We want a windowsill ornament for next season: a little cyclist whose legs pedal when the sun shines on a solar panel, sold as a kit. We're a small specialist maker and sell through web and museum-shop dealers, about 2,000 a year. People build it at the kitchen table, by hand and without glue. Soldering two wires is fine. Dealers will ask for spare legs, so a broken one has to come off without ruining the rest.

Built up, it must stay within 160 mm long, 90 mm deep and 130 mm high, with the panel at any angle, and weigh no more than 120 g. The kit goes in a flat box with 30 mm of depth inside. The panel should tilt by hand from flat to at least 40 degrees and stay where it's put. In full sun I'd like a relaxed 20 to 50 pedal turns a minute, and it should start by itself in half that light. No battery and no switch. The dealers' sheet will say 1.24 V open circuit and 0.1 W nominal. It lives behind glass, so expect strong sun, 50 °C and some condensation.

It'll retail at about €35, which leaves us €11 for everything in the box, tooling included. That's tight at our numbers, so don't spend money on tools where we can avoid it. Keep the machinery small and out of the way: people should see a rider, not a gearbox.

# The design

**What half a sun has to move**

The work is small. Each leg weighs about 1.4 g. Even with both legs hanging on one pedal at a 5.5 mm throw, the crank needs 0.0028 kg × 9.81 × 5.5 mm = 0.15 mN·m, plus friction in dry pin holes. The harder demands are a slow cadence from a low voltage, and a panel, motor and rider that fit in 160 × 90 × 130 mm.

The handling loads are larger than the running loads. Every joint that the customer makes has to go together under a thumb and stay together when the ornament is picked up.

**Where the panel goes**

The panel is 60 × 44 mm and the bicycle 121 mm long. End to end they take 181 mm, or 165 mm with the panel turned, and both exceed 160 mm. A canopy over the rider fails on height. The head reaches 117 mm, and half the panel drops 14 mm at 40 degrees, so its pivot would sit above 130 mm.

The panel therefore stands beside the bicycle, on a pivot 15 mm above a 145 × 60 mm base. The whole is 79 mm deep at the panel's worst angle.

**A flat rider from one sheet**

A moulded figure would look rounder, but a tool more than 120 mm across is hard to pay off at 2,000 a year within €11. Flat pieces need no mould and suit the 30 mm box. Plywood cuts as easily, but it swells with condensation and would loosen press fits. Clear acrylic stands the sun and keeps the figure light to look at.

All ten kinds of cut piece, 31 pieces in a kit, come from 3 mm extruded sheet. With 5 mm sheet the base and panel carrier alone would add about 26 g to a 100 g product and break the 120 g limit.

Wheels, frame, torso and head are one piece. Only the arms and legs are separate.

**Joints without glue**

Bicycle, feet and lugs have 8 mm tabs that press into 7.9 mm slots. A 1 mm slit parts each tab into two springy prongs, and 15 degree lead-ins start them. I estimate 20 to 24 N per tab, to be tested. Sheet thickness varies by ±0.15 mm, so the slot width is set to each batch.

Except at the near pedal, the limbs hang on plain 2 mm dowels of stainless steel. Blackened steel would cost a little less and show less, but may rust in condensation. Running holes are 2.25 mm; gripping holes are reamed to 1.99 mm. Rings 6 mm across, pushed on the pins, replace screws and nuts, and a plain pin lets a ring be drawn off again.

**Legs that clear the frame**

The thigh is 32.5 mm between holes, the shin 30 mm. The pedal is between 35.1 and 46.1 mm from the hip, well short of the 62.5 mm of a straight leg, so the leg cannot lock. The thigh swings about 20 degrees.

The inner knee ring runs only 0.1 mm outside the frame's face, so it must stay within the frame's opening. At its highest it passes 0.45 mm below the top tube.

**Two cells and a slow motor**

A polycrystalline cell gives 0.62 V open, so two in series give the 1.24 V on the dealers' sheet. I reckon on 1 V under load. Full sun gives 0.25 A shorted, half sun about 0.125 A.

A flat 3 V motor, 24.4 mm across and 12.3 mm long, has 3 / 0.35 = 8.6 ohm and so draws 0.12 A stalled at 1 V. Half sun just covers that in the open; window glass may take the difference. At 1 V it idles at about 1,010 rpm.

**From 1,010 rpm to a calm cadence**

Fifty turns a minute needs at least 20 to 1. In one stage, a 10-tooth pinion of module 0.4 would need a 200-tooth wheel 80 mm across, nearly twice the size of the bicycle's wheels. Three small stages do it: 22/10 × 28/10 × 42/10 = 25.9, which gives 39 rpm idle.

At its best working point the motor gives 0.21 mN·m. With 90 % passed by each mesh, the crank gets 0.21 × 25.9 × 0.73 = 4.0 mN·m, and 13 mN·m stalled, against the 0.15 mN·m of leg weight.

Teeth this small, 0.5 to 0.7 mm thick at the pitch line, are no job for cut sheet, so here I accept moulds: six small ones. Pinion and crank gear are acetal and the two compound gears between them nylon, so unlike plastics meet at the first and last mesh; the middle one runs nylon on nylon. The crank gear carries the near pedal, which saves a separate crank.

**Sinking the motor into the base**

The near foot turns in the same layer as the motor can. It sweeps 8.5 mm from the crank's axis, and the can's radius is 12.2 mm, so the axes must be more than 20.7 mm apart. Stood on the base at the same place lengthwise, the motor would be 18.3 mm away and the foot would strike it. Hung in a window in the base, it is 21.3 mm away and clears by 0.6 mm.

The can then reaches 2 mm below the base. Feet 5 mm high keep it 3 mm off the table.

The gear housing is as round as the can, with one flank reaching toward the crank, and is held to it by two M2 screws. Its cover presses into the bicycle with a sleeve and a stud 30 mm apart. The sleeve is also the crank's bearing. The end of the window leaves the gearbox only 0.3 mm to back out, so it needs no other fastening.

**A tilt that stays put**

A clamp screw would hold the panel, but it adds hardware and a tool. Instead the carrier has nearly square trunnions in the lugs' 6 mm round holes, each in a silicone sleeve squeezed about 27 % at the corners. The panel's weight asks little: 21 g × 9.81 × about 2 mm is 0.4 mN·m. The carrier meets the base's front edge at 49 degrees.

The cells sit under poured clear epoxy on a one-sided board, held to the carrier by foam tape. Two 0.9 mm leads run in a slack loop behind the right lug to riveted solder tags.

**Building and mending it**

Gearbox, crank gear with shaft, and solar module come ready made. The builder:

1. slips the three long pins into the bicycle, presses in the gearbox, passes the crank shaft through and pushes on the far crank disc;
2. adds rings, arms and legs, setting the leg caps against a feeler strip;
3. tapes the solar module to its carrier, adds sleeves and lugs, presses feet, bicycle and panel into the base, and solders the leads.

To change a leg, the hip and pedal caps are drawn off.

**Check against the brief**

- **Size:** met. 145 × 79 × 117 mm, with the panel at its worst angle.
- **Mass:** met by estimate, 100 g.
- **Box depth:** met. The gearbox with its motor is thickest, at 24 mm.
- **Tilt:** range met, flat to 49 degrees. Holding after a summer at 50 °C is to be tested.
- **Cadence:** 39 rpm idle and about 27 rpm at the motor's best working point, both in range at 1 V. But the legs load the module so lightly that it may stand near 1.24 V, which gives 51 rpm idle, just too fast. The speed with gear friction is to be worked out and tested; if it passes 50, the gearing must be slower.
- **Start in half sun:** to be tested. The current only just covers a stalled motor, though the torque margin is large. If glass leaves 0.1 A, the crank still gets about 11 mN·m.
- **Rating:** 1.24 V met. Pedalling takes about 0.05 W; a jammed crank takes 0.12 W, slightly over nominal. Please tell us which state the 0.1 W should describe.
- **No battery or switch:** met. Shade stops it.
- **Machinery out of the way:** for you to judge on a sample. The motor rises 19 mm above the base beside a 109 mm figure, but shows through the clear acrylic.
- **Hand assembly without glue:** met in layout, as the foam tape is self-adhesive. Thumb forces are to be tested.
- **Spare legs:** met in layout. The near pedal's cap sits on crush ribs, which will grip less the second time; to be tested.
- **Sun, heat and damp:** to be tested. The dowels are stainless against condensation, which costs a little more and shows bright instead of black. The motor screws are still blackened steel and must follow. Tabs and rings may creep loose at 50 °C.
- **€11 at 2,000 a year:** not costed. Sheet pieces without moulds, stock dowels and a stock motor type serve it; six moulds work against it. Moulds, pieces and work must be priced before release.

The weak spots still open are the 1.7 mm of front rim left above its tab's slit, the 2.65 mm web between motor window and rear foot slot, and the 0.45 mm at the knee. The small gears also have little tooth overlap, which I estimate at 1.14 at the ends of their tolerances. Rim and web need a stress sum under the pressing force, and more width if it fails; knee and gears need a trial run on samples.

design.py (build123d, millimetres) builds the pieces and their assembly, and ends with product, the parts list, where each made piece names the folder of its shop programs. Its other words: bodies: what moves as one, the first standing still; joins: how the copies of a body hold; joints: a tree, each at 0 in the pose drawn; holds_by: the pair that keeps a setting, or hand, or load; stops: copies that meet at the end of a range; loops: pins that close a linkage; couples: gears, screws, belts and cables; cables: drawn only; order: each copy with the way it comes from, and how far; show: about six seconds of the product at work; set: formed after fitting; in_place: wound, tied or threaded where it sits; yearly: how many are made in a year; spec: the ratings, loads, sizes and flows of such a product; drives: what moves each axis; tolerances: datums, sizes and fits that matter, by piece.

FILE: design.py
"""Solar-powered cyclist: a laser-cut acrylic rider whose legs are pedalled by a solar motor."""
from math import acos, asin, atan2, cos, degrees, dist, hypot, pi, radians, sin, sqrt, tan

from build123d import *


# Sheet and fits
SHEET, SHEET_TOL = 3, 0.15  # clear extruded acrylic; the moulded and steel pieces suit all of this range
SLOT_W = SHEET  # the one size that is set to each batch's measured thickness
PIN_D = 2  # plain pins, motor shaft and the gear's end of the crank shaft
GRIP_D = 1.99  # reamed hole that grips a plain pin
RUN_D = 2.25  # hole that runs or slips on a pin
TAB_W, SHOULDER_W = 8, 1.8
TAB_TIGHT = 0.1  # a tab is so much longer than its slot; the laser's offset is set on a test joint
TAB_SLIT_W, TAB_SLIT_REACH = 1, 2.3  # parts a tab into two springy prongs, and runs on past its root
LUG_SLIT_REACH = 6  # the stiffer lug needs a longer slit to take the laser's scatter
TAB_LEAD_L, TAB_LEAD_ANGLE = 1, 15
LEAD_IN = 0.5
RELIEF_R = 0.4  # in the corners of slots and at the roots of tabs
INSIDE_R = 0.5  # inside corners of the cut figures
RING_D = 6  # rings, and the eyes of the limbs
LONG_PIN, SHORT_PIN, PIN_CHAMFER = 24, 12, 0.2

# Base, feet and lugs
BASE_L, BASE_W, BASE_R = 145, 60, 6
FOOT_L, FOOT_H, FOOT_R = 54, 5, 1
FOOT_Y, FOOT_TAB_Y = 2.5, 11.5  # middle of the strip, and of its tab
DECK = FOOT_H + SHEET  # top of the base
BIKE_Y = 23  # middle plane of the bicycle
LUG_W, LUG_HOLE = 14, 6
PIVOT_Y, PIVOT_H = -19, 15
PANEL_X = -28.5
WINDOW_PLAY = 0.3  # at each end and each side of the motor and gearbox

# Bicycle and rider: points are (x, height above the base)
WHEELBASE, WHEEL_D, RIM = 78, 43, 4
AXLE_H = WHEEL_D / 2
WHEEL_XS = (-WHEELBASE / 2, WHEELBASE / 2)
WHEEL_TAB_XS = (WHEEL_XS[0], WHEEL_XS[1] + 2.5)  # the rear slot keeps a sheet's thickness from the motor's window
TUBE, HEAD_TUBE, TORSO, NECK = 3, 4.3, 5, 4
FORK_TIP, STEERING, FORK_L, STEERER_L = (-38.3, 20), 74, 21.5, 40.5
TOP_TUBE_H, DOWN_TUBE_AT = 55, 29.5  # the down tube leaves the steerer so far from the fork's tip
CRANK, DROPOUT, SEAT = (8.5, AXLE_H), (37.5, AXLE_H), (17, TOP_TUBE_H)
HIP, SHOULDER, HANDLEBAR, ELBOW = (18, 61), (1.5, 89.5), (-35, 61.5), (-17, 73.5)
HEAD, HEAD_D, HEAD_HOLE = (-5, 102.5), 13.5, 8.5
SADDLE, SADDLE_W, SADDLE_H = (16.5, 60), 8.5, 10
BRACKET_D = 11  # lies between crank gear and disc
LIMB_W = 3.5
THIGH, SHIN, THROW = 32.5, 30, 5.5  # the knees stay under the top tube
CRANK_ANGLE = -55  # near pedal, from +x toward +z
DISC_D = 16

# Layers: distance of each inner face from the bicycle's middle plane
# Inner rings are pushed home. The caps of the legs are pushed on against a feeler strip, which is then drawn out.
SIDE_PLAY, KNEE_PLAY, CRANK_PLAY = 0.3, 0.5, 0.3  # in all, at hip and pedal, at the knee, and along the crank shaft
SLEEVE_L = 3.35  # the crank's bearing stands out of the thickest sheet
FACE = SHEET / 2
HIP_CAP_LAYER = FACE + 2 * SHEET + SIDE_PLAY
THIGH_LAYER = HIP_CAP_LAYER - SHEET - SIDE_PLAY / 3
DISC_LAYER = SLEEVE_L - FACE + CRANK_PLAY / 2
PEDAL_SEAT = DISC_LAYER + 2 * SHEET  # the face that the foot runs against
SHIN_LAYER = PEDAL_SEAT + SIDE_PLAY / 3
KNEE_CAP_LAYER = SHIN_LAYER - 2 * SHEET - KNEE_PLAY
PEDAL_CAP_LAYER = PEDAL_SEAT + SHEET + SIDE_PLAY

# Motor, RF-300 frame
MOTOR = (24.3, 7.2)
MOTOR_VOLTS, MOTOR_RPM, MOTOR_IDLE_A, MOTOR_STALL_A, MOTOR_STALL_NM = 3, 3500, 0.022, 0.35, 0.0024  # its data sheet
MOTOR_OHMS = MOTOR_VOLTS / MOTOR_STALL_A
MOTOR_D, MOTOR_L, MOTOR_EDGE_R, CAN_WALL = 24.4, 12.3, 0.9, 0.5
MOTOR_BOSS_D, MOTOR_BOSS_H, MOTOR_SHAFT_L = 6, 1.2, 6
SCREW_PITCH, SCREW_D, SCREW_L, SCREW_HOLE, THREAD_L = 17, 2, 3, 2.3, 3  # M2 in the motor's front, which takes 3 of screw
SCREW_SEAT_D, SCREW_SEAT_DEPTH = 4.2, 0.2  # so that one diameter of thread engages
END_PLATE_T, REAR_BOSS_D, REAR_BOSS_H = 0.8, 5.5, 1.2
DENT, DENT_R, DENT_DEPTH = (7, 3.6), 7.5, 0.3
DOT_D, DOT_X, DOT_Y = 0.8, 5.2, 6.8  # stake marks beside the upper dent
SLIT_R, SLIT_W, SLIT_ARC = 4.3, 0.7, 56
VENT_D, VENT_R, VENT_ANGLE = 1.2, 6.3, 22
CRIMP_W = 1.6
END_PLATE_TURN = -6
LEAD_D, LEAD_GAP, OUTLET_W, OUTLET_H = 0.9, 1.2, 3.2, 2

MODULE, PRESSURE_ANGLE, SHIFT, BACKLASH = 0.4, 20, 0.3, 0.07
MESH_ROOM = 0.05  # on each centre distance: the nylon gears swell, and the pinion grows on its shaft
PINION_Z, FIRST_Z, SECOND_Z, CRANK_Z = 10, 22, 28, 42
WHEEL_T, GEAR_L = 1.6, 4
GEAR_PIN_D, GEAR_BORE = 1.5, 1.6
PRESS_BORE, FLUTES, FLUTE_D, FLUTE_R = 1.9, 5, 1, 0.6  # in pinion and crank gear: the flutes leave crush ribs for a shaft
FLANGE_D, FLANGE_T, FLANGE_WINDOW, FLANGE_HOLE = 9, 0.8, 9.6, 1.2
GATE_WELL_D, GATE_WELL_DEPTH, GATE_WELL_X = 1.8, 0.3, 3  # sinks the gate mark in the flange
WHEEL_WELL_DEPTH, WHEEL_WELL_X = 0.5, 2.4  # and in the wheels of the compound gears
HUB_D, HUB_L, PEDAL_BOSS_D = 5, 4.5, 3.4
PEDAL_D, PEDAL_FLAT = 2.05, 0.6  # three flats leave narrow crush ribs for the cap, which stops where they end

# Gear housing and cover
PLATE_T, WALL_T, DRAFT = 1.2, 1, 1
THRUST_D, THRUST_H, END_PLAY = 2.6, 0.2, 0.3
WALL_H = GEAR_L + END_PLAY + 2 * THRUST_H
WALL_END, FLANK_L = 45, 10  # the wall runs from this angle round the bottom and up the front flank
POST_D, POST_R, POST_ANGLE, PEG_HOLE = 2.5, 10.4, -50, 1.4
NOSE_R, COVER_TOP = 3.7, 80  # the cover's top edge leaves its round part at this angle
SLEEVE_SEAT, STUD_SEAT = 5, 2.4  # reamed holes in the bicycle for the cover's sleeve and stud
STUD_BOSS_D = 7  # in the rear wheel's rim; it stands on the base
STUD = (33, STUD_BOSS_D / 2)
RIB_W, RIB_TIGHT, RIB_ROOM = 0.2, 0.06, 0.2  # sleeve and stud are so much over their holes on three crush ribs, and under them between
RIB_TOL = 0.04  # each way, over the ribs' crests
CHAMFER = 0.3  # lead-in of shafts, pegs and bores
ROOT_R = 0.3  # at the roots of moulded hubs, posts and walls
COVER_LAYER = FACE + PLATE_T  # its inner face
GEAR_LAYER = COVER_LAYER + THRUST_H + END_PLAY / 2
MOTOR_LAYER = COVER_LAYER + WALL_H + PLATE_T  # the motor's front
PINION_LAYER = MOTOR_LAYER - MOTOR_SHAFT_L
CRANK_GEAR_LAYER = GEAR_LAYER + GEAR_L - WHEEL_T - THRUST_H
DISC_FLAT, HUB_FLAT = 0.95, 0.7  # flats on the crank shaft, from its axis
DISC_TIGHT, LOBE_R, LOBE_X, DISC_SLOT = 0.04, 1.1, -1.3, (1.3, 6.5)  # the disc's grip on the shaft, and the cuts that let it spring
SEAT_W, SEAT_DEPTH = 2, 0.15  # the broached seat for the shaft's flat, in the side of the disc's slot
BEARING_D, JOURNAL_D = 2.5, 2.44  # reamed bore of the sleeve, and the shaft in it
JOURNAL_L = SLEEVE_L + PLATE_T + CRANK_PLAY  # from the disc to the hub of the crank gear
SHAFT_L = SHEET + JOURNAL_L + HUB_L
SHAFT_END = SHAFT_L - DISC_LAYER - SHEET  # near end of the crank shaft

# Solar panel: x along the pivot, y up the slope, z toward the sun
TILT = 26
BOARD_L, BOARD_W, BOARD_T, BOARD_R = 60, 44, 1.2, 2
CARRIER_PLAY = 0.25  # to each lug
TRUNNION_W, TUBE_WALL = 3.4, 1  # the friction sleeve is squeezed 27 % over each corner
PAD_L, PAD_W, PAD_T, PAD_X, PAD_Y = 46, 10, 1, -5, 14
CELL_L, CELL_W, CELL_T, CELL_GAP, CELL_X = 50, 16.5, 0.3, 1.6, -2.5
CELL_VOLTS, CELL_AMPS = 0.62, 0.25  # open and shorted in full sun
FINGERS, FINGER_PITCH, FINGER_W, GRID_T = 7, 2.4, 0.3, 0.05
BUS_X, BUS_W, RIBBON_T, RIBBON_FOOT = 1.5, 1.5, 0.15, 1.3
TRACK_W, TRACK_Y = 2, 19.8
BEAD_L, BEAD_W, BEAD_H = 7, 1.8, 0.35  # solder on each track, in line with the ribbons
TERMINAL_X, TERMINAL_Y = 26, 11.4
RIVET_D, RIVET_HOLE, RIVET_HEAD_D, RIVET_HEAD_H, RIVET_TAIL_D, RIVET_TAIL_H = 3, 3.1, 5.5, 1.3, 4.5, 0.5
DIMPLE_D, DIMPLE_DEPTH = 1.6, 0.3  # in a rivet's head
TAG_RING, TAG_W, TAG_T, TAG_REACH, TAG_EYE = 5.5, 3.8, 0.3, 8, 1.8
RESIN_MARGIN, RESIN_EDGE, RESIN_CROWN = 0.5, 0.3, 1.9
BOARD_Z = FACE + PAD_T
CELL_Z = BOARD_Z + BOARD_T
CELL_YS = ((CELL_W + CELL_GAP) / 2, -(CELL_W + CELL_GAP) / 2)
TERMINAL_YS = (TERMINAL_Y, -TERMINAL_Y)  # minus, plus
LUG_XS = tuple(PANEL_X + side * (BOARD_L / 2 + CARRIER_PLAY + FACE) for side in (-1, 1))

UP = (Align.CENTER, Align.CENTER, Align.MIN)
DOWN = (Align.CENTER, Align.CENTER, Align.MAX)


def polar(origin, length, angle):
    return origin[0] + length * cos(radians(angle)), origin[1] + length * sin(radians(angle))


def heading(a, b):
    return degrees(atan2(b[1] - a[1], b[0] - a[0]))


def offset_from(origin, point):
    return point[0] - origin[0], point[1] - origin[1]


def apex(a, from_a, b, from_b):
    """The point at these distances from a and b, left of the way from a to b."""
    span = dist(a, b)
    return polar(a, from_a, heading(a, b) + degrees(acos((from_a**2 + span**2 - from_b**2) / (2 * from_a * span))))


def centres(wheel_teeth):
    return MODULE * (wheel_teeth + PINION_Z) / 2 + MESH_ROOM


def meshing(centre, teeth, mate, mate_teeth, mate_angle):
    """The angle at which a gear's teeth fall into the gaps of its mate."""
    line = heading(mate, centre)
    return line + 180 + 180 / teeth - (mate_angle - line) * mate_teeth / teeth


PEDALS = [polar(CRANK, THROW, CRANK_ANGLE + turn) for turn in (0, 180)]  # near, far
KNEES = [apex(pedal, SHIN, HIP, THIGH) for pedal in PEDALS]
SECOND = polar(CRANK, centres(CRANK_Z), heading(CRANK, MOTOR))
FIRST = apex(MOTOR, centres(FIRST_Z), SECOND, centres(SECOND_Z))
SECOND_ANGLE = meshing(SECOND, PINION_Z, CRANK, CRANK_Z, CRANK_ANGLE)
FIRST_ANGLE = meshing(FIRST, PINION_Z, SECOND, SECOND_Z, SECOND_ANGLE)
PINION_ANGLE = meshing(MOTOR, PINION_Z, FIRST, FIRST_Z, FIRST_ANGLE)

# The gearbox, about the motor's axis
NOSE, COVER_STUD = offset_from(MOTOR, CRANK), offset_from(MOTOR, STUD)
GEAR_PINS = [offset_from(MOTOR, FIRST), offset_from(MOTOR, SECOND)]
POST = polar((0, 0), POST_R, POST_ANGLE)
FLANK_ANGLE = heading(MOTOR, CRANK) + degrees(acos((MOTOR_D / 2 - NOSE_R) / dist(MOTOR, CRANK)))
SCREW_SPOTS = [(0, SCREW_PITCH / 2), (0, -SCREW_PITCH / 2)]

# The crank disc's broached hole: half a hexagon on the shaft's round, and the seat for its flat
SEAT_FLAT, LAND_R = DISC_FLAT - DISC_TIGHT / 2, (JOURNAL_D - DISC_TIGHT) / 2
DISC_HOLE = [(SEAT_FLAT, -SEAT_W / 2), (SEAT_FLAT, SEAT_W / 2), *(polar((0, 0), LAND_R / cos(radians(30)), angle) for angle in range(90, 271, 60))]


def bar(a, b, width):
    """A round-ended bar from a to b."""
    with BuildSketch() as outline:
        with Locations(((a[0] + b[0]) / 2, (a[1] + b[1]) / 2)):
            SlotCenterToCenter(dist(a, b), width, rotation=heading(a, b))
    return outline.sketch


def tab(way):
    """A tab from the origin through the base, downward (-1) or upward (1), with its lead-ins."""
    half, lead = TAB_W / 2, TAB_LEAD_L * tan(radians(TAB_LEAD_ANGLE))
    side = [(half, 0), (half, way * (SHEET - TAB_LEAD_L)), (half - lead, way * SHEET)]
    with BuildSketch() as outline:
        Polygon(*(side + [(-x, y) for x, y in side[::-1]])[::way], align=None)
    return outline.sketch


def tab_cuts(way, reach=TAB_SLIT_REACH):
    """The round-ended slit up the middle of a tab, and the reliefs at its root."""
    with BuildSketch() as outline:
        add(bar((0, -way * (reach - TAB_SLIT_W / 2)), (0, way * SHEET), TAB_SLIT_W))
        with GridLocations(TAB_W + 2 * RELIEF_R, 0, 2, 1):
            Circle(RELIEF_R)
    return outline.sketch


def slot():
    """The slot for a tab, along x, with relieved corners."""
    with BuildSketch() as outline:
        Rectangle(TAB_W - TAB_TIGHT, SLOT_W)
        with GridLocations(TAB_W - TAB_TIGHT - 2 * RELIEF_R, SLOT_W, 2, 2):
            Circle(RELIEF_R)
    return outline.sketch


def ribbed_plug(seat):
    """Stands below z = 0 and is pressed into a hole of this size; its three ribs give, not the acrylic."""
    crest = (seat + RIB_TIGHT) / 2
    with BuildPart() as plug:
        with BuildSketch():
            Circle((seat - RIB_ROOM) / 2)
            with PolarLocations(crest, 3, start_angle=90):
                Rectangle(seat / 2, RIB_W)
            Circle(crest, mode=Mode.INTERSECT)
        extrude(amount=-SLEEVE_L)
        with Locations((0, 0, -SLEEVE_L)):
            Cone(crest - CHAMFER, crest - CHAMFER + SLEEVE_L * tan(radians(TAB_LEAD_ANGLE)), SLEEVE_L, align=UP, mode=Mode.INTERSECT)
    return plug.part


def inside_corners(sketch):
    """The sharp corners of a sketch that have material on more than half of the way round."""
    face = sketch.face()
    around = lambda v: sum(face.is_inside((*polar((v.X, v.Y), 0.05, a + 3), 0)) for a in range(0, 360, 15))
    return [v for v in sketch.vertices() if around(v) > 13]


def gear_section(teeth):
    """Involute teeth, the first on +x. Pinions are shifted outward and wheels as far inward."""
    shift = SHIFT if teeth == PINION_Z else -SHIFT
    pressure, pitch = radians(PRESSURE_ANGLE), MODULE * teeth / 2
    base, tip, root = pitch * cos(pressure), pitch + MODULE * (1 + shift), pitch - MODULE * (1.25 - shift)
    thickness = MODULE * (pi / 2 + 2 * shift * tan(pressure)) - BACKLASH / 2
    involute = lambda a: tan(a) - a
    half = lambda r: degrees(thickness / (2 * pitch) + involute(pressure) - involute(acos(min(base / r, 1))))
    start = max(base, root + 0.4 * MODULE)  # below it the root is fully rounded
    radii = [start + (tip - start) * step for step in (0, 0.1, 0.3, 0.6, 1)]
    with BuildSketch() as section:
        with BuildLine():
            for k in range(teeth):
                middle, step = 360 * k / teeth, 360 / teeth
                at = lambda r, angle: polar((0, 0), r, middle + angle)
                for side in (-1, 1):
                    Spline([at(r, side * half(r)) for r in radii])
                ThreePointArc(at(tip, -half(tip)), at(tip, 0), at(tip, half(tip)))
                ThreePointArc(at(start, half(start)), at(root, step / 2), at(start, step - half(start)))
        make_face()
    return section.sketch


# Laser-cut pieces: flat in XY, from z = 0 to SHEET


def make_base():
    window_w = 2 * sqrt((MOTOR_D / 2) ** 2 - MOTOR[1] ** 2) + 2 * WINDOW_PLAY
    window_l = MOTOR_LAYER + MOTOR_L - FACE + 2 * WINDOW_PLAY
    with BuildPart() as base:
        with BuildSketch():
            RectangleRounded(BASE_L, BASE_W, BASE_R)
            with Locations((MOTOR[0], BIKE_Y - FACE + WINDOW_PLAY)):  # the motor and gearbox hang in this window
                RectangleRounded(window_w, window_l, INSIDE_R, align=(Align.CENTER, Align.MAX), mode=Mode.SUBTRACT)
            with Locations([(x, BIKE_Y) for x in WHEEL_TAB_XS]):
                add(slot(), mode=Mode.SUBTRACT)
            with Locations([(x, FOOT_TAB_Y) for x in WHEEL_XS] + [(x, PIVOT_Y) for x in LUG_XS]):
                add(slot(), rotation=90, mode=Mode.SUBTRACT)
        extrude(amount=SHEET)
    return base.part


def make_foot():
    with BuildPart() as foot:
        with BuildSketch() as outline:
            Rectangle(FOOT_L, FOOT_H, align=(Align.CENTER, Align.MIN))
            fillet(outline.vertices().group_by(Axis.Y)[0], FOOT_R)
            with Locations((FOOT_TAB_Y - FOOT_Y, FOOT_H)):
                add(tab(1))
                add(tab_cuts(1), mode=Mode.SUBTRACT)
        extrude(amount=SHEET)
    return foot.part


def make_lug():
    with BuildPart() as lug:
        with BuildSketch():
            Rectangle(LUG_W, PIVOT_H, align=(Align.CENTER, Align.MIN))
            add(tab(-1))
            add(tab_cuts(-1, LUG_SLIT_REACH), mode=Mode.SUBTRACT)
            with Locations((0, PIVOT_H)):
                Circle(LUG_W / 2)
                Circle(LUG_HOLE / 2, mode=Mode.SUBTRACT)
        extrude(amount=SHEET)
    return lug.part


def make_panel_carrier():
    with BuildPart() as carrier:
        with BuildSketch() as outline:
            RectangleRounded(BOARD_L, BOARD_W, BOARD_R)
            Rectangle(BOARD_L + 2 * (CARRIER_PLAY + SHEET), TRUNNION_W)  # trunnions
            ends = outline.vertices().group_by(Axis.X)
            chamfer(ends[0] + ends[-1], LEAD_IN)
        extrude(amount=SHEET)
    return carrier.part


def make_bicycle():
    steerer = lambda length: polar(FORK_TIP, length, STEERING)
    top_tube_front = steerer((TOP_TUBE_H - FORK_TIP[1]) / sin(radians(STEERING)))
    with BuildPart() as bicycle:
        with BuildSketch() as figure:
            with Locations([(x, AXLE_H) for x in WHEEL_XS]):
                Circle(WHEEL_D / 2)
                Circle(WHEEL_D / 2 - RIM, mode=Mode.SUBTRACT)
            with Locations(Location(FORK_TIP, STEERING)):
                with Locations((FORK_L / 2, 0)):
                    RectangleRounded(FORK_L + 1, TUBE, 1)  # fork
                with Locations(((FORK_L + STEERER_L) / 2, 0)):
                    RectangleRounded(STEERER_L - FORK_L + 2, HEAD_TUBE, 1)  # head tube
            add(bar(steerer(STEERER_L - 1), HANDLEBAR, TUBE))  # stem
            for a, b in ((top_tube_front, SEAT), (steerer(DOWN_TUBE_AT), CRANK), (CRANK, SEAT), (CRANK, DROPOUT), (DROPOUT, (HIP[0], TOP_TUBE_H))):
                add(bar(a, b, TUBE))
            with Locations(SADDLE):
                RectangleRounded(SADDLE_W, SADDLE_H, RING_D / 4)  # saddle and hips
            add(bar(HIP, SHOULDER, TORSO))
            add(bar(SHOULDER, HEAD, NECK))
            with Locations(HIP, SHOULDER, HANDLEBAR):
                Circle(RING_D / 2)
            with Locations(CRANK):
                Circle(BRACKET_D / 2)
            with Locations(STUD):
                Circle(STUD_BOSS_D / 2)
            with Locations([(x, 0) for x in WHEEL_TAB_XS]):  # shoulders that stand on the base
                Rectangle(TAB_W + 2 * SHOULDER_W, RIM / 2, align=(Align.CENTER, Align.MIN))
            with Locations((STUD[0], 0)):
                Rectangle(WHEEL_TAB_XS[1] - STUD[0], RIM / 2, align=(Align.MIN, Align.MIN))
            with Locations(HEAD):
                Circle(HEAD_D / 2)
                Circle(HEAD_HOLE / 2, mode=Mode.SUBTRACT)
            fillet(inside_corners(figure.sketch_local), INSIDE_R)
            with Locations([(x, 0) for x in WHEEL_TAB_XS]):
                add(tab(-1))
                add(tab_cuts(-1), mode=Mode.SUBTRACT)
        extrude(amount=SHEET)
        with Locations(CRANK):
            Hole(SLEEVE_SEAT / 2)
        with Locations(STUD):
            Hole(STUD_SEAT / 2)
        with Locations(HIP, SHOULDER, HANDLEBAR):  # a ring on each side holds the pin
            Hole(RUN_D / 2)
    return bicycle.part


def limb(path, holes=(RUN_D, RUN_D)):
    """A flat link along these points, with an eye and a hole at each end."""
    with BuildPart() as link:
        with BuildSketch() as outline:
            for a, b in zip(path, path[1:]):
                add(bar(a, b, LIMB_W))
            with Locations(path[0], path[-1]):
                Circle(RING_D / 2)
            fillet(inside_corners(outline.sketch_local), RING_D / 2)
        extrude(amount=SHEET)
        for end, hole in zip((path[0], path[-1]), holes):
            with Locations(end):
                Hole(hole / 2)
    return link.part


def make_arm():
    return limb([offset_from(SHOULDER, p) for p in (SHOULDER, ELBOW, HANDLEBAR)])


def make_thigh():
    return limb([(0, 0), (THIGH, 0)])


def make_shin():
    return limb([(0, 0), (SHIN, 0)], (GRIP_D, RUN_D))  # grips the knee pin, runs on the pedal


def make_ring():
    with BuildPart() as ring:
        Cylinder(RING_D / 2, SHEET, align=UP)
        Hole(GRIP_D / 2)
    return ring.part


def make_crank_disc(broached=True):
    """Its broached middle hole grips the shaft on two narrow lands, and on a seat in the side of a slot, which bears on the flat"""
    with BuildPart() as disc:
        with BuildSketch():
            Circle(DISC_D / 2)
            with Locations((SEAT_FLAT - SEAT_DEPTH - DISC_SLOT[0] / 2, 0)):
                SlotOverall(DISC_SLOT[1], DISC_SLOT[0], rotation=90, mode=Mode.SUBTRACT)
            with Locations((LOBE_X, 0)):
                Circle(LOBE_R, mode=Mode.SUBTRACT)
            if broached:
                Polygon(*DISC_HOLE, align=None, mode=Mode.SUBTRACT)
        extrude(amount=SHEET)
        with Locations((THROW, 0)):
            Hole(GRIP_D / 2)
    return disc.part


# Gearbox: z points from the bicycle toward the motor


def round_edges(part, diameter, heights):
    """The round edges of this diameter at these heights."""
    rounds = part.edges().filter_by(GeomType.CIRCLE)
    return [e for e in rounds if abs(2 * e.radius - diameter) < 0.001 and any(abs(e.arc_center.Z - z) < 0.001 for z in heights)]


def make_gear_housing():
    """z = 0 is the floor of the gear room; the motor seats on z = PLATE_T."""
    flank_root = polar((0, 0), MOTOR_D / 2, FLANK_ANGLE)
    flank_end = polar(flank_root, FLANK_L, FLANK_ANGLE - 90)
    inner = lambda p, angle: polar(p, -WALL_T, angle)
    wall_end = polar((0, 0), MOTOR_D / 2, WALL_END)
    bottom = (0, -MOTOR_D / 2)
    with BuildPart() as housing:
        with BuildSketch():
            Circle(MOTOR_D / 2)
            Polygon((0, 0), polar(flank_end, -MOTOR_D / 2, FLANK_ANGLE), flank_end, flank_root, align=None)
        extrude(amount=PLATE_T)
        with BuildSketch():
            with BuildLine():
                ThreePointArc(wall_end, bottom, flank_root)
                Polyline(flank_root, flank_end, inner(flank_end, FLANK_ANGLE), inner(flank_root, FLANK_ANGLE))
                ThreePointArc(inner(flank_root, FLANK_ANGLE), inner(bottom, -90), inner(wall_end, WALL_END))
                Line(inner(wall_end, WALL_END), wall_end)
            make_face()
        extrude(amount=WALL_H, dir=(0, 0, -1), taper=DRAFT / 2)
        with BuildSketch():
            with Locations(POST):
                Circle(POST_D / 2)
        extrude(amount=-WALL_H, taper=DRAFT)
        floor = housing.faces().filter_by(Plane.XY).group_by(Axis.Z)[1].sort_by(SortBy.AREA)[-1]
        roots = [e for e in floor.edges() if e.length > 2 * WALL_T and housing.part.is_inside(e @ 0.5 - (0, 0, ROOT_R), tolerance=0.02)]
        fillet(roots, ROOT_R)
        with Locations(GEAR_PINS):
            Cylinder(THRUST_D / 2, THRUST_H, align=DOWN)
        with Locations(GEAR_PINS + [POST]):  # the gears run on two pins; all three press into the cover
            Cylinder(GEAR_PIN_D / 2, WALL_H + PLATE_T, align=DOWN)
        chamfer(round_edges(housing.part, GEAR_PIN_D, [-WALL_H - PLATE_T]), CHAMFER)
        Hole((MOTOR_BOSS_D + 0.1) / 2)  # centres on the RF-300 motor's boss
        with Locations(SCREW_SPOTS):
            Hole(SCREW_HOLE / 2)
            Cylinder(SCREW_SEAT_D / 2, SCREW_SEAT_DEPTH, align=UP, mode=Mode.SUBTRACT)
        chamfer(round_edges(housing.part, MOTOR_BOSS_D + 0.1, [PLATE_T]), CHAMFER)
    return housing.part


def make_gear_cover(bore=BEARING_D):
    """z = 0 lies against the bicycle."""
    with BuildPart() as cover:
        with BuildSketch():
            Circle(MOTOR_D / 2)
            flank = [polar((0, 0), MOTOR_D / 2, FLANK_ANGLE), polar(NOSE, NOSE_R, FLANK_ANGLE)]
            Polygon((0, 0), polar((0, 0), MOTOR_D / 2, COVER_TOP), NOSE, *flank[::-1], align=None)
            with Locations(NOSE):
                Circle(NOSE_R)
            Circle(FLANGE_WINDOW / 2, mode=Mode.SUBTRACT)
        extrude(amount=PLATE_T)
        for point, seat in ((NOSE, SLEEVE_SEAT), (COVER_STUD, STUD_SEAT)):  # the sleeve, which is the crank's bearing, and the stud
            with Locations(point):
                add(ribbed_plug(seat))
        with Locations([(*p, PLATE_T) for p in GEAR_PINS]):
            Cylinder(THRUST_D / 2, THRUST_H, align=UP)
        with BuildSketch():
            with Locations(GEAR_PINS + [POST]):
                RegularPolygon(PEG_HOLE / 2, 6, major_radius=False)  # the six flats are crush ribs for a peg
        extrude(amount=PLATE_T + THRUST_H, mode=Mode.SUBTRACT)
        with Locations(NOSE):
            Hole(bore / 2)
    return cover.part


def compound_gear(teeth):
    """A wheel on z = 0 with a pinion above it."""
    with BuildPart() as gear:
        extrude(gear_section(teeth), WHEEL_T)
        extrude(gear_section(PINION_Z), GEAR_L)
        Hole(GEAR_BORE / 2)
        with Locations((WHEEL_WELL_X, 0)):
            Cylinder(GATE_WELL_D / 2, WHEEL_WELL_DEPTH, align=UP, mode=Mode.SUBTRACT)
    return gear.part


def make_first_gear():
    return compound_gear(FIRST_Z)


def make_second_gear():
    return compound_gear(SECOND_Z)


def make_motor_pinion():
    """The flange, below z = 0, closes the window in the cover; the motor's shaft is pressed in until it seats on it."""
    length = GEAR_LAYER + GEAR_L - PINION_LAYER
    with BuildPart() as pinion:
        extrude(gear_section(PINION_Z), length)
        Hole(PRESS_BORE / 2)
        chamfer(round_edges(pinion.part, PRESS_BORE, [length]), CHAMFER)
        with PolarLocations(FLUTE_R, FLUTES):
            Hole(FLUTE_D / 2)
        Cylinder(FLANGE_D / 2, FLANGE_T, align=DOWN)
        Hole(FLANGE_HOLE / 2)
        with Locations((GATE_WELL_X, 0, -FLANGE_T)):
            Cylinder(GATE_WELL_D / 2, GATE_WELL_DEPTH, align=UP, mode=Mode.SUBTRACT)
    return pinion.part


def make_crank_gear():
    """Also the near crank: its pedal pin is moulded on."""
    hub_from = COVER_LAYER + CRANK_PLAY / 2 - CRANK_GEAR_LAYER
    pin_to = PEDAL_CAP_LAYER + SHEET - CRANK_GEAR_LAYER
    with BuildPart() as gear:
        extrude(gear_section(CRANK_Z), WHEEL_T)
        with Locations((0, 0, hub_from)):
            Cylinder(HUB_D / 2, HUB_L, align=UP)
        with Locations((THROW, 0)):
            Cylinder(PEDAL_BOSS_D / 2, PEDAL_SEAT - CRANK_GEAR_LAYER, align=UP)
            Cylinder(PEDAL_D / 2, pin_to, align=UP)
        fillet(round_edges(gear.part, HUB_D, [0, WHEEL_T]) + round_edges(gear.part, PEDAL_BOSS_D, [WHEEL_T]), ROOT_R)
        Hole(PRESS_BORE / 2)
        chamfer(round_edges(gear.part, PEDAL_D, [pin_to]) + round_edges(gear.part, PRESS_BORE, [hub_from]), CHAMFER)
        with PolarLocations(FLUTE_R, FLUTES):
            Hole(FLUTE_D / 2)
        with Locations((-HUB_FLAT, 0, hub_from)):  # the flat in the bore sets the two pedals opposite
            Box(PIN_D / 2, PIN_D, HUB_L, align=(Align.MAX, Align.CENTER, Align.MIN))
        with Locations((THROW, 0, pin_to)):
            with PolarLocations(PEDAL_FLAT, 3):
                Box(PEDAL_D, PEDAL_D, SHEET, align=(Align.MIN, Align.CENTER, Align.MAX), mode=Mode.SUBTRACT)
    return gear.part


def make_crank_shaft():
    """Both flats face one way. The gear is pressed on up to the journal at the works; the disc goes on by thumb, to the end of its flat."""
    with BuildPart() as shaft:
        Cylinder(PIN_D / 2, SHAFT_L, align=UP)
        Cylinder(JOURNAL_D / 2, SHEET + JOURNAL_L, align=UP)
        ends = shaft.edges().filter_by(GeomType.CIRCLE).group_by(Axis.Z)
        chamfer(ends[0] + ends[-1], CHAMFER)
        for flat, start, length in ((DISC_FLAT, 0, SHEET), (HUB_FLAT, SHAFT_L - HUB_L, HUB_L)):
            with Locations((flat, 0, start)):
                Box(JOURNAL_D, JOURNAL_D, length, align=(Align.MIN, Align.CENTER, Align.MIN), mode=Mode.SUBTRACT)
    return shaft.part


# Bought pieces


def pin(length):
    with BuildPart() as dowel:  # ISO 2338, m6
        Cylinder(PIN_D / 2, length, align=UP)
        chamfer(dowel.edges().filter_by(GeomType.CIRCLE), PIN_CHAMFER)
    return dowel.part


def make_long_pin():
    return pin(LONG_PIN)


def make_short_pin():
    return pin(SHORT_PIN)


def make_friction_sleeve():
    """Silicone tube as stretched over a trunnion; the lug's hole squeezes its four corners."""
    with BuildPart() as sleeve:
        with BuildSketch():
            RectangleRounded(TRUNNION_W + 2 * TUBE_WALL, SHEET + 2 * TUBE_WALL, TUBE_WALL)
            Rectangle(TRUNNION_W, SHEET, mode=Mode.SUBTRACT)
        extrude(amount=SHEET)
    return sleeve.part


def make_motor_screw():
    with BuildPart() as screw:  # ISO 7045 M2
        Cylinder(2, 1.6, align=UP)
        fillet(screw.edges().group_by(Axis.Z)[-1], 0.8)
        with Locations((0, 0, 1.6)):
            for angle in (0, 90):
                Box(2, 0.5, 0.9, rotation=(0, 0, angle), align=DOWN, mode=Mode.SUBTRACT)
        Cylinder(SCREW_D / 2, SCREW_L, align=DOWN)
        chamfer(screw.edges().group_by(Axis.Z)[0], 0.24)
    return screw.part


def end_plate_outline():
    """The motor's end plate, with the four notches that the can is crimped into."""
    with BuildSketch() as outline:
        Circle(MOTOR_D / 2)
        with Locations(Rot(0, 0, END_PLATE_TURN)):
            with PolarLocations(MOTOR_D / 2, 4, start_angle=45):
                Rectangle(2 * CAN_WALL, CRIMP_W, mode=Mode.SUBTRACT)
    return outline.sketch


def make_motor_can():
    """The front lies on z = 0, the shaft points to -z."""
    with BuildPart() as can:
        Cylinder(MOTOR_D / 2, MOTOR_L, align=UP)
        fillet(can.edges().group_by(Axis.Z)[0], MOTOR_EDGE_R)
        with BuildSketch(Plane.XY.offset(MOTOR_L)):
            add(end_plate_outline())
        extrude(amount=-END_PLATE_T, mode=Mode.SUBTRACT)
        Cylinder(MOTOR_BOSS_D / 2, MOTOR_BOSS_H, align=DOWN)
        Hole(PIN_D / 2 + 0.02)
        with Locations(SCREW_SPOTS):
            Cylinder(SCREW_D / 2, THREAD_L, align=UP, mode=Mode.SUBTRACT)
        with Locations(Rot(0, 0, END_PLATE_TURN) * Pos(-MOTOR_D / 2, 0, MOTOR_L - END_PLATE_T)):
            Box(2 * CAN_WALL, OUTLET_W, OUTLET_H, align=DOWN, mode=Mode.SUBTRACT)  # the leads come out here
    return can.part


def make_motor_end_plate():
    outside = Plane.XY.offset(END_PLATE_T).rotated((0, 0, END_PLATE_TURN))
    with BuildPart() as plate:
        extrude(end_plate_outline(), END_PLATE_T)
        Cylinder(REAR_BOSS_D / 2, END_PLATE_T + REAR_BOSS_H, align=UP)
        fillet(plate.edges().group_by(Axis.Z)[-1], REAR_BOSS_H / 2)
        with BuildSketch(outside):
            with Locations((0, DENT_R), (0, -DENT_R)):
                RectangleRounded(*DENT, DENT[1] / 3)
            with Locations((-DOT_X, DOT_Y), (DOT_X, DOT_Y)):
                Circle(DOT_D / 2)
        extrude(amount=-DENT_DEPTH, mode=Mode.SUBTRACT)
        with BuildSketch(outside):
            for middle in (90, 270):
                with BuildLine(mode=Mode.PRIVATE) as slit:
                    CenterArc((0, 0), SLIT_R, middle - SLIT_ARC / 2, SLIT_ARC)
                SlotArc(slit.edge(), SLIT_W)
            with PolarLocations(VENT_R, 2, start_angle=VENT_ANGLE):
                Circle(VENT_D / 2)
        extrude(amount=-END_PLATE_T, mode=Mode.SUBTRACT)
    return plate.part


def make_motor_shaft():
    with BuildPart() as shaft:
        with Locations((0, 0, -MOTOR_SHAFT_L)):
            Cylinder(PIN_D / 2, MOTOR_SHAFT_L + MOTOR_L - END_PLATE_T - END_PLAY, align=UP)
        chamfer(shaft.edges().group_by(Axis.Z)[0], 0.2)
    return shaft.part


# Solar module


def make_solar_board():
    with BuildPart() as board:
        with BuildSketch():
            RectangleRounded(BOARD_L, BOARD_W, BOARD_R)
        extrude(amount=BOARD_T)
        with Locations([(TERMINAL_X, y) for y in TERMINAL_YS]):
            Hole(RIVET_HOLE / 2)
    return board.part


def make_foam_pad():
    with BuildPart() as pad:
        Box(PAD_L, PAD_W, PAD_T, align=UP)
    return pad.part


def make_solar_cell():
    with BuildPart() as cell:
        Box(CELL_L, CELL_W, CELL_T, align=UP)
    return cell.part


def make_cell_electrode():
    """The cell's silver front contact: fingers, tied together at one end, gather the current into one bus."""
    with BuildPart() as electrode:
        with BuildSketch():
            with GridLocations(0, FINGER_PITCH, 1, FINGERS):
                Rectangle(CELL_L - CELL_GAP, FINGER_W)
            with Locations((BUS_X, 0)):
                Rectangle(BUS_W, CELL_W)
            with Locations(((CELL_GAP - CELL_L + FINGER_W) / 2, 0)):
                Rectangle(FINGER_W, (FINGERS - 1) * FINGER_PITCH)
        extrude(amount=GRID_T)
    return electrode.part


def make_cell_ribbon():
    """Lies on a cell's bus, and steps down to the board beyond the cell's upper edge."""
    top, step = CELL_T + GRID_T, CELL_W / 2 + RIBBON_T
    with BuildPart() as ribbon:
        with BuildSketch(Plane.YZ):
            lower = [(-CELL_W / 2, top), (step, top), (step, 0), (CELL_W / 2 + RIBBON_FOOT, 0)]
            upper = [(CELL_W / 2 + RIBBON_FOOT, RIBBON_T), (step + RIBBON_T, RIBBON_T), (step + RIBBON_T, top + RIBBON_T), (-CELL_W / 2, top + RIBBON_T)]
            Polygon(*lower, *upper, align=None)
        extrude(amount=BUS_W / 2, both=True)
    return ribbon.part


def make_solder_bead():
    with BuildPart() as bead:
        with BuildSketch():
            SlotOverall(BEAD_L, BEAD_W)
        extrude(amount=BEAD_H)
        fillet(bead.edges().group_by(Axis.Z)[-1], BEAD_H - GRID_T)
    return bead.part


def make_terminal_rivet():
    """As set: its domed head on z = 0, board and tag below."""
    grip = BOARD_T + TAG_T
    with BuildPart() as rivet:
        with BuildSketch(Plane.XZ):
            with BuildLine():
                TangentArc((0, RIVET_HEAD_H), (RIVET_HEAD_D / 2, 0), tangent=(1, 0))
                Polyline((RIVET_HEAD_D / 2, 0), (RIVET_D / 2, 0), (RIVET_D / 2, -grip), (RIVET_TAIL_D / 2, -grip), (RIVET_TAIL_D / 2, -grip - RIVET_TAIL_H), (0, -grip - RIVET_TAIL_H), (0, RIVET_HEAD_H))
            make_face()
        revolve(axis=Axis.Z)
        with Locations((0, 0, RIVET_HEAD_H)):
            Cylinder(DIMPLE_D / 2, DIMPLE_DEPTH, align=DOWN, mode=Mode.SUBTRACT)
    return rivet.part


def make_solder_tag():
    with BuildPart() as tag:
        with BuildSketch():
            Circle(TAG_RING / 2)
            add(bar((0, 0), (TAG_REACH, 0), TAG_W))
            Circle(RIVET_HOLE / 2, mode=Mode.SUBTRACT)
            with Locations((TAG_REACH, 0)):
                Circle(TAG_EYE / 2, mode=Mode.SUBTRACT)
        extrude(amount=TAG_T)
    return tag.part


def make_resin_dome():
    """Clear epoxy, poured over the cells on z = 0."""
    length, width = BOARD_L - 2 * RESIN_MARGIN, BOARD_W - 2 * RESIN_MARGIN
    with BuildPart() as resin:
        with BuildSketch():
            RectangleRounded(length, width, BOARD_R - RESIN_MARGIN)
        extrude(amount=2 * RESIN_CROWN)
        with BuildSketch(Plane.YZ):
            with BuildLine():
                edge = BOARD_W / 2
                ThreePointArc((-edge, RESIN_EDGE), (0, RESIN_CROWN), (edge, RESIN_EDGE))
                Polyline((edge, RESIN_EDGE), (edge, -1), (-edge, -1), (-edge, RESIN_EDGE))
            make_face()
        extrude(amount=BOARD_L, both=True, mode=Mode.INTERSECT)
        cell, electrode, ribbon = make_solar_cell(), make_cell_electrode(), make_cell_ribbon()
        for y in CELL_YS:
            for inlay, x, z in ((cell, CELL_X, 0), (electrode, CELL_X, CELL_T), (ribbon, CELL_X + BUS_X, 0)):
                with Locations((x, y, z)):
                    add(inlay, mode=Mode.SUBTRACT)
        with Locations((CELL_X + BUS_X, TRACK_Y), (CELL_X + BUS_X, -TRACK_Y)):
            add(make_solder_bead(), mode=Mode.SUBTRACT)
        with Locations([(TERMINAL_X, y) for y in TERMINAL_YS]):
            Cylinder(RIVET_HEAD_D / 2, 2 * RESIN_CROWN, align=UP, mode=Mode.SUBTRACT)
    return max(resin.solids(), key=lambda s: s.volume)


# Placing


def spot(point, layer=0.0):
    """A point of the bicycle's plane, so far toward the panel."""
    return [point[0], BIKE_Y - layer, DECK + point[1]]


def upright(point, layer, angle=0.0):
    """Stands a piece in the bicycle's plane, its z toward the panel."""
    return Pos(*spot(point, layer)) * Rot(90, 0, 0) * Rot(0, 0, angle)


def on_side(side, point, layer, angle=0.0):
    """A piece in this layer on the near (1) or the far (-1) side."""
    return upright(point, layer if side > 0 else -layer - SHEET, angle)


def across(x, y, z):
    """Stands a flat piece across the base, centred on x."""
    return Location(Plane.YZ.offset(x - FACE)) * Pos(y, z)

SIDES = (1, -1)
PANEL = Pos(PANEL_X, PIVOT_Y, DECK + PIVOT_H) * Rot(TILT, 0, 0)
TURNED_OVER = Rot(180, 0, 0)

if __name__ == "__main__":
    ring, long_pin, short_pin, bead = make_ring(), make_long_pin(), make_short_pin(), make_solder_bead()
    foot, lug, arm, thigh, shin = make_foot(), make_lug(), make_arm(), make_thigh(), make_shin()
    screw, pad, cell, electrode = make_motor_screw(), make_foam_pad(), make_solar_cell(), make_cell_electrode()
    ribbon, rivet, tag, sleeve = make_cell_ribbon(), make_terminal_rivet(), make_solder_tag(), make_friction_sleeve()
    assembly = Compound(children=[
        Pos(0, 0, FOOT_H) * make_base(),  # Base-1
        *[across(x, FOOT_Y, 0) * foot for x in WHEEL_XS],  # Foot
        *[across(x, PIVOT_Y, DECK) * lug for x in LUG_XS],  # Lug
        upright((0, 0), -FACE) * make_bicycle(),  # Bicycle-1
        *[upright(p, -LONG_PIN / 2) * long_pin for p in (SHOULDER, HANDLEBAR, HIP)],  # Long pin
        *[on_side(s, SHOULDER, FACE + SHEET) * arm for s in SIDES],  # Arm
        *[on_side(s, p, layer) * ring for layer in (FACE, FACE + 2 * SHEET) for p in (SHOULDER, HANDLEBAR) for s in SIDES],  # Ring
        *[on_side(s, HIP, layer) * ring for layer in (FACE, HIP_CAP_LAYER) for s in SIDES],  # Ring
        *[on_side(s, knee, KNEE_CAP_LAYER) * ring for s, knee in zip(SIDES, KNEES)],  # Ring
        *[on_side(s, pedal, PEDAL_CAP_LAYER) * ring for s, pedal in zip(SIDES, PEDALS)],  # Ring
        on_side(-1, PEDALS[1], PEDAL_SEAT - SHEET) * ring,  # Ring-17
        *[on_side(s, HIP, THIGH_LAYER, heading(HIP, knee)) * thigh for s, knee in zip(SIDES, KNEES)],  # Thigh
        *[on_side(s, knee, SHIN_LAYER, heading(knee, pedal)) * shin for s, knee, pedal in zip(SIDES, KNEES, PEDALS)],  # Shin
        upright(KNEES[0], KNEE_CAP_LAYER) * short_pin,  # Short pin-1
        upright(KNEES[1], -KNEE_CAP_LAYER) * TURNED_OVER * short_pin,  # Short pin-2
        upright(PEDALS[1], -DISC_LAYER - SHORT_PIN) * short_pin,  # Short pin-3
        upright(CRANK, SHAFT_END - SHAFT_L, CRANK_ANGLE + 180) * make_crank_shaft(),  # Crank shaft-1
        upright(CRANK, CRANK_GEAR_LAYER, CRANK_ANGLE) * make_crank_gear(),  # Crank gear-1
        on_side(-1, CRANK, DISC_LAYER, CRANK_ANGLE + 180) * make_crank_disc(),  # Crank disc-1
        upright(MOTOR, FACE) * make_gear_cover(),  # Gear cover-1
        upright(MOTOR, MOTOR_LAYER - PLATE_T) * make_gear_housing(),  # Gear housing-1
        upright(SECOND, GEAR_LAYER, SECOND_ANGLE) * make_second_gear(),  # Second gear-1
        upright(FIRST, GEAR_LAYER + GEAR_L, FIRST_ANGLE) * TURNED_OVER * make_first_gear(),  # First gear-1
        upright(MOTOR, PINION_LAYER, PINION_ANGLE) * make_motor_pinion(),  # Motor pinion-1
        upright(MOTOR, MOTOR_LAYER) * make_motor_can(),  # Motor can-1
        upright(MOTOR, MOTOR_LAYER + MOTOR_L - END_PLATE_T) * make_motor_end_plate(),  # Motor end plate-1
        upright(MOTOR, MOTOR_LAYER) * make_motor_shaft(),  # Motor shaft-1
        *[upright(MOTOR, MOTOR_LAYER - PLATE_T) * Pos(*p, SCREW_SEAT_DEPTH) * TURNED_OVER * screw for p in SCREW_SPOTS],  # Motor screw
        PANEL * Pos(0, 0, -FACE) * make_panel_carrier(),  # Panel carrier-1
        *[PANEL * Rot(0, -90 * s, 0) * Pos(0, 0, BOARD_L / 2) * Rot(0, 0, 90) * sleeve for s in SIDES],  # Friction sleeve
        *[PANEL * Pos(PAD_X, s * PAD_Y, FACE) * pad for s in SIDES],  # Foam pad
        PANEL * Pos(0, 0, BOARD_Z) * make_solar_board(),  # Solar board-1
        *[PANEL * Pos(CELL_X, y, CELL_Z) * cell for y in CELL_YS],  # Solar cell
        *[PANEL * Pos(CELL_X, y, CELL_Z + CELL_T) * electrode for y in CELL_YS],  # Cell electrode
        *[PANEL * Pos(CELL_X + BUS_X, y, CELL_Z) * ribbon for y in CELL_YS],  # Cell ribbon
        *[PANEL * Pos(CELL_X + BUS_X, s * TRACK_Y, CELL_Z) * bead for s in SIDES],  # Solder bead
        *[PANEL * Pos(TERMINAL_X, y, CELL_Z) * rivet for y in TERMINAL_YS],  # Terminal rivet
        *[PANEL * Pos(TERMINAL_X, y, BOARD_Z - TAG_T) * tag for y in TERMINAL_YS],  # Solder tag
        PANEL * Pos(0, 0, CELL_Z) * make_resin_dome(),  # Resin dome-1
    ])


def made(name, material, finish):
    return name, {"folder": name.lower().replace(" ", "_"), "material": material, "finish": finish}


def copies(name, *numbers):
    return [f"{name}-{n}" for n in numbers]


def put(names, way, travel):
    return {"put": names, "from": way, "travel": travel}


def hinge(name, on, moves, point, layer, **more):
    return {"name": name, "type": "hinge", "on": on, "moves": moves, "at": spot(point, layer), "axis": NEAR, **more}


def lead(finish, terminal_y, outlet_side, loop):
    """A motor lead: out of the can, through a slack loop behind the lug, and up into a tag's eye."""
    outward = 180 + END_PLATE_TURN
    outlet = polar(polar(MOTOR, MOTOR_D / 2 - CAN_WALL, outward), outlet_side * LEAD_GAP / 2, outward + 90)
    start = ["frame", spot(outlet, MOTOR_LAYER + MOTOR_L - END_PLATE_T - OUTLET_H / 2), [cos(radians(outward)), 0, sin(radians(outward))]]
    eye = PANEL * Pos(TERMINAL_X + TAG_REACH, terminal_y, BOARD_Z)
    return {"d": LEAD_D, "finish": finish, "through": [start, *(["frame", *point] for point in loop), ["panel", list(eye.position), list(eye.z_axis.direction)]]}


LEFT, RIGHT, NEAR, FAR, BELOW, ABOVE = [-1, 0, 0], [1, 0, 0], [0, -1, 0], [0, 1, 0], [0, 0, -1], [0, 0, 1]
SUNWARD = list(PANEL.z_axis.direction)
SHADED = [-v for v in SUNWARD]

# The panel tilts until its carrier lies on the base's front edge, or backward on the base's top
EDGE = BASE_W / 2 + PIVOT_Y
TILT_MAX = degrees(atan2(PIVOT_H, EDGE) - asin(FACE / hypot(PIVOT_H, EDGE)))
TILT_MIN = degrees(atan2(FACE, BOARD_W / 2) - asin(PIVOT_H / hypot(BOARD_W / 2, FACE)))

# The motor at the module's 1 V: 1010 rpm idle, 0.21 mN m at its best, 0.69 mN m at 0.12 A stalled; each mesh passes 90 %
MODULE_VOLTS, EFFICIENCY = 1, 0.9**3
RATIO = FIRST_Z * SECOND_Z * CRANK_Z / PINION_Z**3
NM_PER_A, STALL_A = MOTOR_STALL_NM / (MOTOR_STALL_A - MOTOR_IDLE_A), MODULE_VOLTS / MOTOR_OHMS
IDLE_RPM = MOTOR_RPM * (STALL_A - MOTOR_IDLE_A) / (MOTOR_STALL_A - MOTOR_IDLE_A)
RUNNING_NM, STALL_NM = (NM_PER_A * (amps - MOTOR_IDLE_A) for amps in (sqrt(STALL_A * MOTOR_IDLE_A), STALL_A))

MOTOR_SENSE = "anticlockwise seen on the shaft's end with red on plus"  # so that the rider pedals forward
MOTOR_NAME = f"small brushed DC motor 300, {MOTOR_VOLTS} V, {MOTOR_RPM} rpm, ordered with a {MOTOR_SHAFT_L} mm shaft and two leads, {MOTOR_SENSE}"
CELL_NAME = f"polycrystalline solar cell {CELL_L} x {CELL_W}, {CELL_VOLTS} V open, {CELL_AMPS} A shorted"
product = {
    "name": "Solar-powered acrylic cyclist kit",
    "yearly": 2000,
    "pieces": {
        **dict(made(name, "acrylic", "clear") for name in ("Base", "Foot", "Lug", "Panel carrier", "Bicycle", "Arm", "Thigh", "Shin", "Ring", "Crank disc")),
        **dict(made(name, "acetal (POM)", "black plastic") for name in ("Gear housing", "Gear cover")),
        **dict(made(name, "acetal (POM)", "white plastic") for name in ("Crank gear", "Motor pinion")),
        **dict(made(name, "PA6", "#c9c7bf plastic") for name in ("First gear", "Second gear")),
        **dict([made("Crank shaft", "stainless steel 303", "steel")]),
        **dict([made("Solar board", "FR4", "#8f6420 plastic")]),  # the colour is that of bare brown laminate, not of a mask
        "Long pin": {"bought": f"ISO2338 {PIN_D}x{LONG_PIN}", "material": "stainless steel A1", "finish": "steel", "grams": 0.59},
        "Short pin": {"bought": f"ISO2338 {PIN_D}x{SHORT_PIN}", "material": "stainless steel A1", "finish": "steel", "grams": 0.3},
        "Friction sleeve": {"bought": "silicone tube 4 x 6, cut 3 long", "material": "silicone", "finish": "clear", "grams": 0.05},
        "Motor screw": {"bought": f"ISO7045 M{SCREW_D}x{SCREW_L}", "finish": "blackened steel"},  # with a nylon locking patch
        "Motor can": {"bought": MOTOR_NAME, "material": "steel", "finish": "zinc steel", "grams": 19,
                      "threads": [{"male": False, "d": SCREW_D, "pitch": 0.4, "from": [*p, 0], "to": [*p, THREAD_L]} for p in SCREW_SPOTS]},
        "Motor end plate": {"bought": MOTOR_NAME, "material": "steel", "finish": "#4d524a paint", "grams": 2.6},
        "Motor shaft": {"bought": MOTOR_NAME, "material": "steel", "finish": "steel", "grams": 0.4},
        "Foam pad": {"bought": "double-sided foam tape 10 x 1, 46 long", "material": "foam", "finish": "white plastic", "grams": 0.1},
        "Solar cell": {"bought": CELL_NAME, "material": "silicon", "finish": "#23222e paint", "grams": 0.65},
        "Cell electrode": {"bought": CELL_NAME, "material": "silver", "finish": "tinned", "grams": 0.03},
        "Cell ribbon": {"bought": "tinned copper tabbing ribbon 1.5 x 0.15", "material": "copper, tinned", "finish": "tinned", "grams": 0.04},
        "Solder bead": {"bought": "lead-free solder Sn99Cu", "material": "tin", "finish": "tinned", "grams": 0.03},
        "Terminal rivet": {"bought": "semi-tubular rivet 3 x 3, oval head, tinned brass", "set": True, "material": "brass, tinned", "finish": "tinned", "grams": 0.25},
        "Solder tag": {"bought": "solder tag M3, straight, wide tail", "material": "brass, tinned", "finish": "tinned", "grams": 0.1},
        "Resin dome": {"bought": "clear epoxy doming resin", "material": "epoxy resin", "finish": "clear", "grams": 3.4},
    },
    "bodies": {
        "frame": ["Base-1"],
        "rotor": ["Motor shaft-1", "Motor pinion-1"],
        "first gear": ["First gear-1"],
        "second gear": ["Second gear-1"],
        "crank": ["Crank shaft-1", "Crank gear-1", "Crank disc-1", "Short pin-3", *copies("Ring", 15, 16, 17)],
        "left thigh": ["Thigh-1"],
        "right thigh": ["Thigh-2"],
        "left shin": ["Shin-1", "Short pin-1", "Ring-13"],
        "right shin": ["Shin-2", "Short pin-2", "Ring-14"],
        "panel": ["Panel carrier-1", "Solar board-1", "Resin dome-1",
                  *(copy for name in ("Friction sleeve", "Foam pad", "Solar cell", "Cell electrode", "Cell ribbon", "Solder bead", "Terminal rivet", "Solder tag") for copy in copies(name, 1, 2))],
    },
    "joins": [
        *([copy, "Base-1", "press"] for copy in ("Foot-1", "Foot-2", "Lug-1", "Lug-2", "Bicycle-1")),
        ["Gear cover-1", "Bicycle-1", "press"],  # by sleeve and stud; the end of the base's window keeps both from backing out
        *([copy, holder, "press"] for holder, rings in (
            ("Long pin-1", (1, 2, 5, 6)), ("Long pin-2", (3, 4, 7, 8)), ("Long pin-3", (9, 10, 11, 12)),
            ("Short pin-1", (13,)), ("Short pin-2", (14,)), ("Crank gear-1", (15,)), ("Short pin-3", (16, 17))) for copy in copies("Ring", *rings)),
        ["Short pin-1", "Shin-1", "press"], ["Short pin-2", "Shin-2", "press"], ["Short pin-3", "Crank disc-1", "press"],
        ["Crank shaft-1", "Crank gear-1", "press"], ["Crank shaft-1", "Crank disc-1", "press"],
        ["Motor shaft-1", "Motor pinion-1", "press"], ["Gear housing-1", "Gear cover-1", "press"],
        ["Resin dome-1", "Solar board-1", "glue"],  # poured on and cured, with no separate glue
        *(join for n in (1, 2) for join in (
            [f"Friction sleeve-{n}", "Panel carrier-1", "press"],  # stretched over the trunnion
            [f"Foam pad-{n}", "Panel carrier-1", "glue"], [f"Foam pad-{n}", "Solar board-1", "glue"],  # self-adhesive
            [f"Solar cell-{n}", "Solar board-1", "solder"], [f"Cell ribbon-{n}", f"Cell electrode-{n}", "solder"], [f"Cell ribbon-{n}", "Solar board-1", "solder"],
            [f"Solder bead-{n}", "Solar board-1", "solder"], [f"Terminal rivet-{n}", "Solar board-1", "solder"], [f"Terminal rivet-{n}", f"Solder tag-{n}", "stake"])),
    ],
    "joints": [
        hinge("crank", "frame", "crank", CRANK, 0),
        hinge("second gear", "frame", "second gear", SECOND, GEAR_LAYER + GEAR_L / 2),
        hinge("first gear", "frame", "first gear", FIRST, GEAR_LAYER + GEAR_L / 2),
        hinge("rotor", "frame", "rotor", MOTOR, MOTOR_LAYER),
        hinge("left hip", "frame", "left thigh", HIP, THIGH_LAYER + FACE),
        hinge("left knee", "left thigh", "left shin", KNEES[0], THIGH_LAYER + FACE),
        hinge("right hip", "frame", "right thigh", HIP, -THIGH_LAYER - FACE),
        hinge("right knee", "right thigh", "right shin", KNEES[1], -THIGH_LAYER - FACE),
        {"name": "panel tilt", "type": "hinge", "on": "frame", "moves": "panel", "at": list(PANEL.position), "axis": [1, 0, 0],
         "range": [TILT_MIN - TILT, TILT_MAX - TILT], "holds_by": ["Friction sleeve-1", "Lug-1"]},
    ],
    "stops": [{"joint": "panel tilt", "at": end - TILT, "between": ["Panel carrier-1", "Base-1"]} for end in (TILT_MIN, TILT_MAX)],
    "loops": [{"between": [shin, "crank"], "at": spot(pedal, side * (SHIN_LAYER + FACE)), "axis": NEAR} for shin, side, pedal in zip(("left shin", "right shin"), SIDES, PEDALS)],
    "couples": [
        {"follows": "second gear", "drive": "crank", "ratio": -CRANK_Z / PINION_Z, "between": ["Second gear-1", "Crank gear-1"]},
        {"follows": "first gear", "drive": "second gear", "ratio": -SECOND_Z / PINION_Z, "between": ["First gear-1", "Second gear-1"]},
        {"follows": "rotor", "drive": "first gear", "ratio": -FIRST_Z / PINION_Z, "between": ["Motor pinion-1", "First gear-1"]},
    ],
    "drives": [{"joint": "crank", "by": ["Motor can-1", "Motor shaft-1"], "rated": round(RUNNING_NM * RATIO * EFFICIENCY, 4),
                "peak": round(STALL_NM * RATIO * EFFICIENCY, 4), "speed": round(6 * IDLE_RPM / RATIO), "brake": False}],
    # One rail: two solar cells in series on the solar board, 1.24 V open, about 1 V under load, 0.25 A at most.
    # One load: the motor, 0.12 A stalled. Black lead to the upper tag (minus), red lead to the lower tag (plus).
    # There is no driver, switch, brake, sensor or stop button: shade stops it.
    "cables": [
        lead("black plastic", TERMINAL_YS[0], -1, [[[7, -1, 14], [0, -1, -0.3]], [[7, -9, 15], [0, -0.6, 1]]]),
        lead("red plastic", TERMINAL_YS[1], 1, [[[8.5, -1, 13], [0, -1, -0.6]], [[8.5, -20, 9.5], [-0.1, -1, 0]]]),
    ],
    "order": [
        {"group": "gearbox", "steps": [
            {"put": ["Motor can-1", "Motor end plate-1", "Motor shaft-1"]},
            put(["Gear housing-1"], FAR, 10), put(copies("Motor screw", 1, 2), FAR, 12),
            put(["First gear-1"], FAR, 10), put(["Second gear-1"], FAR, 10), put(["Motor pinion-1"], FAR, 10), put(["Gear cover-1"], FAR, 6)]},
        {"group": "near crank", "steps": [{"put": ["Crank gear-1"]}, put(["Crank shaft-1"], FAR, 8)]},
        {"group": "far crank", "steps": [{"put": ["Crank disc-1"]}, put(["Short pin-3"], FAR, 6), put(["Ring-17"], FAR, 12)]},
        {"group": "left leg", "steps": [{"put": ["Shin-1"]}, put(["Short pin-1"], FAR, 15), put(["Thigh-1"], FAR, 10), put(["Ring-13"], FAR, 6)]},
        {"group": "right leg", "steps": [{"put": ["Shin-2"]}, put(["Short pin-2"], NEAR, 15), put(["Thigh-2"], NEAR, 10), put(["Ring-14"], NEAR, 6)]},
        {"group": "cyclist", "steps": [
            {"put": ["Bicycle-1"]}, put(copies("Long pin", 1, 2, 3), NEAR, 16),
            put(["@gearbox"], NEAR, 8), put(["@near crank"], NEAR, 28), put(["@far crank"], FAR, 6),
            put(copies("Ring", 1, 3, 9), NEAR, 13), put(["Arm-1"], NEAR, 10), put(["@left leg"], NEAR, 22), put(copies("Ring", 5, 7, 11, 15), NEAR, 12),
            put(copies("Ring", 2, 4, 10), FAR, 13), put(["Arm-2"], FAR, 10), put(["@right leg"], FAR, 15), put(copies("Ring", 6, 8, 12, 16), FAR, 8)]},
        {"group": "cell 1", "steps": [{"put": ["Solar cell-1", "Cell electrode-1"]}, put(["Cell ribbon-1"], SUNWARD, 5)]},
        {"group": "cell 2", "steps": [{"put": ["Solar cell-2", "Cell electrode-2"]}, put(["Cell ribbon-2"], SUNWARD, 5)]},
        {"group": "module", "steps": [
            {"put": ["Solar board-1"]}, put(copies("Solder tag", 1, 2), SHADED, 5), put(copies("Terminal rivet", 1, 2), SUNWARD, 5),
            put(["@cell 1"], SUNWARD, 5), put(["@cell 2"], SUNWARD, 5), put(copies("Solder bead", 1, 2), SUNWARD, 5), {"put": ["Resin dome-1"], "in_place": "poured"}]},
        {"group": "panel", "steps": [
            {"put": ["Panel carrier-1"]}, put(copies("Foam pad", 1, 2), SUNWARD, 5), put(["@module"], SUNWARD, 8),
            put(["Friction sleeve-1"], LEFT, 5), put(["Friction sleeve-2"], RIGHT, 5), put(["Lug-1"], LEFT, 8), put(["Lug-2"], RIGHT, 12)]},
        {"put": ["Base-1"]}, put(copies("Foot", 1, 2), BELOW, 6), put(["@cyclist"], ABOVE, 12), put(["@panel"], ABOVE, 8),
    ],
    "tolerances": {"Gear cover": {"features": [{"at": [x, y + (seat + RIB_TIGHT) / 2, -SHEET / 3], "size": [-RIB_TOL, RIB_TOL]}
                                               for (x, y), seat in ((NOSE, SLEEVE_SEAT), (COVER_STUD, STUD_SEAT))]}},
    "show": [{"move": {"panel tilt": 21}, "seconds": 1}, {"move": {"crank": 1080}, "seconds": 5, "steady": True}, {"move": {"panel tilt": 0}, "seconds": 1}],
    "spec": {"size": [145, 75, 120], "grams": 100, "volts": len(CELL_YS) * CELL_VOLTS, "watts": 0.1},
}
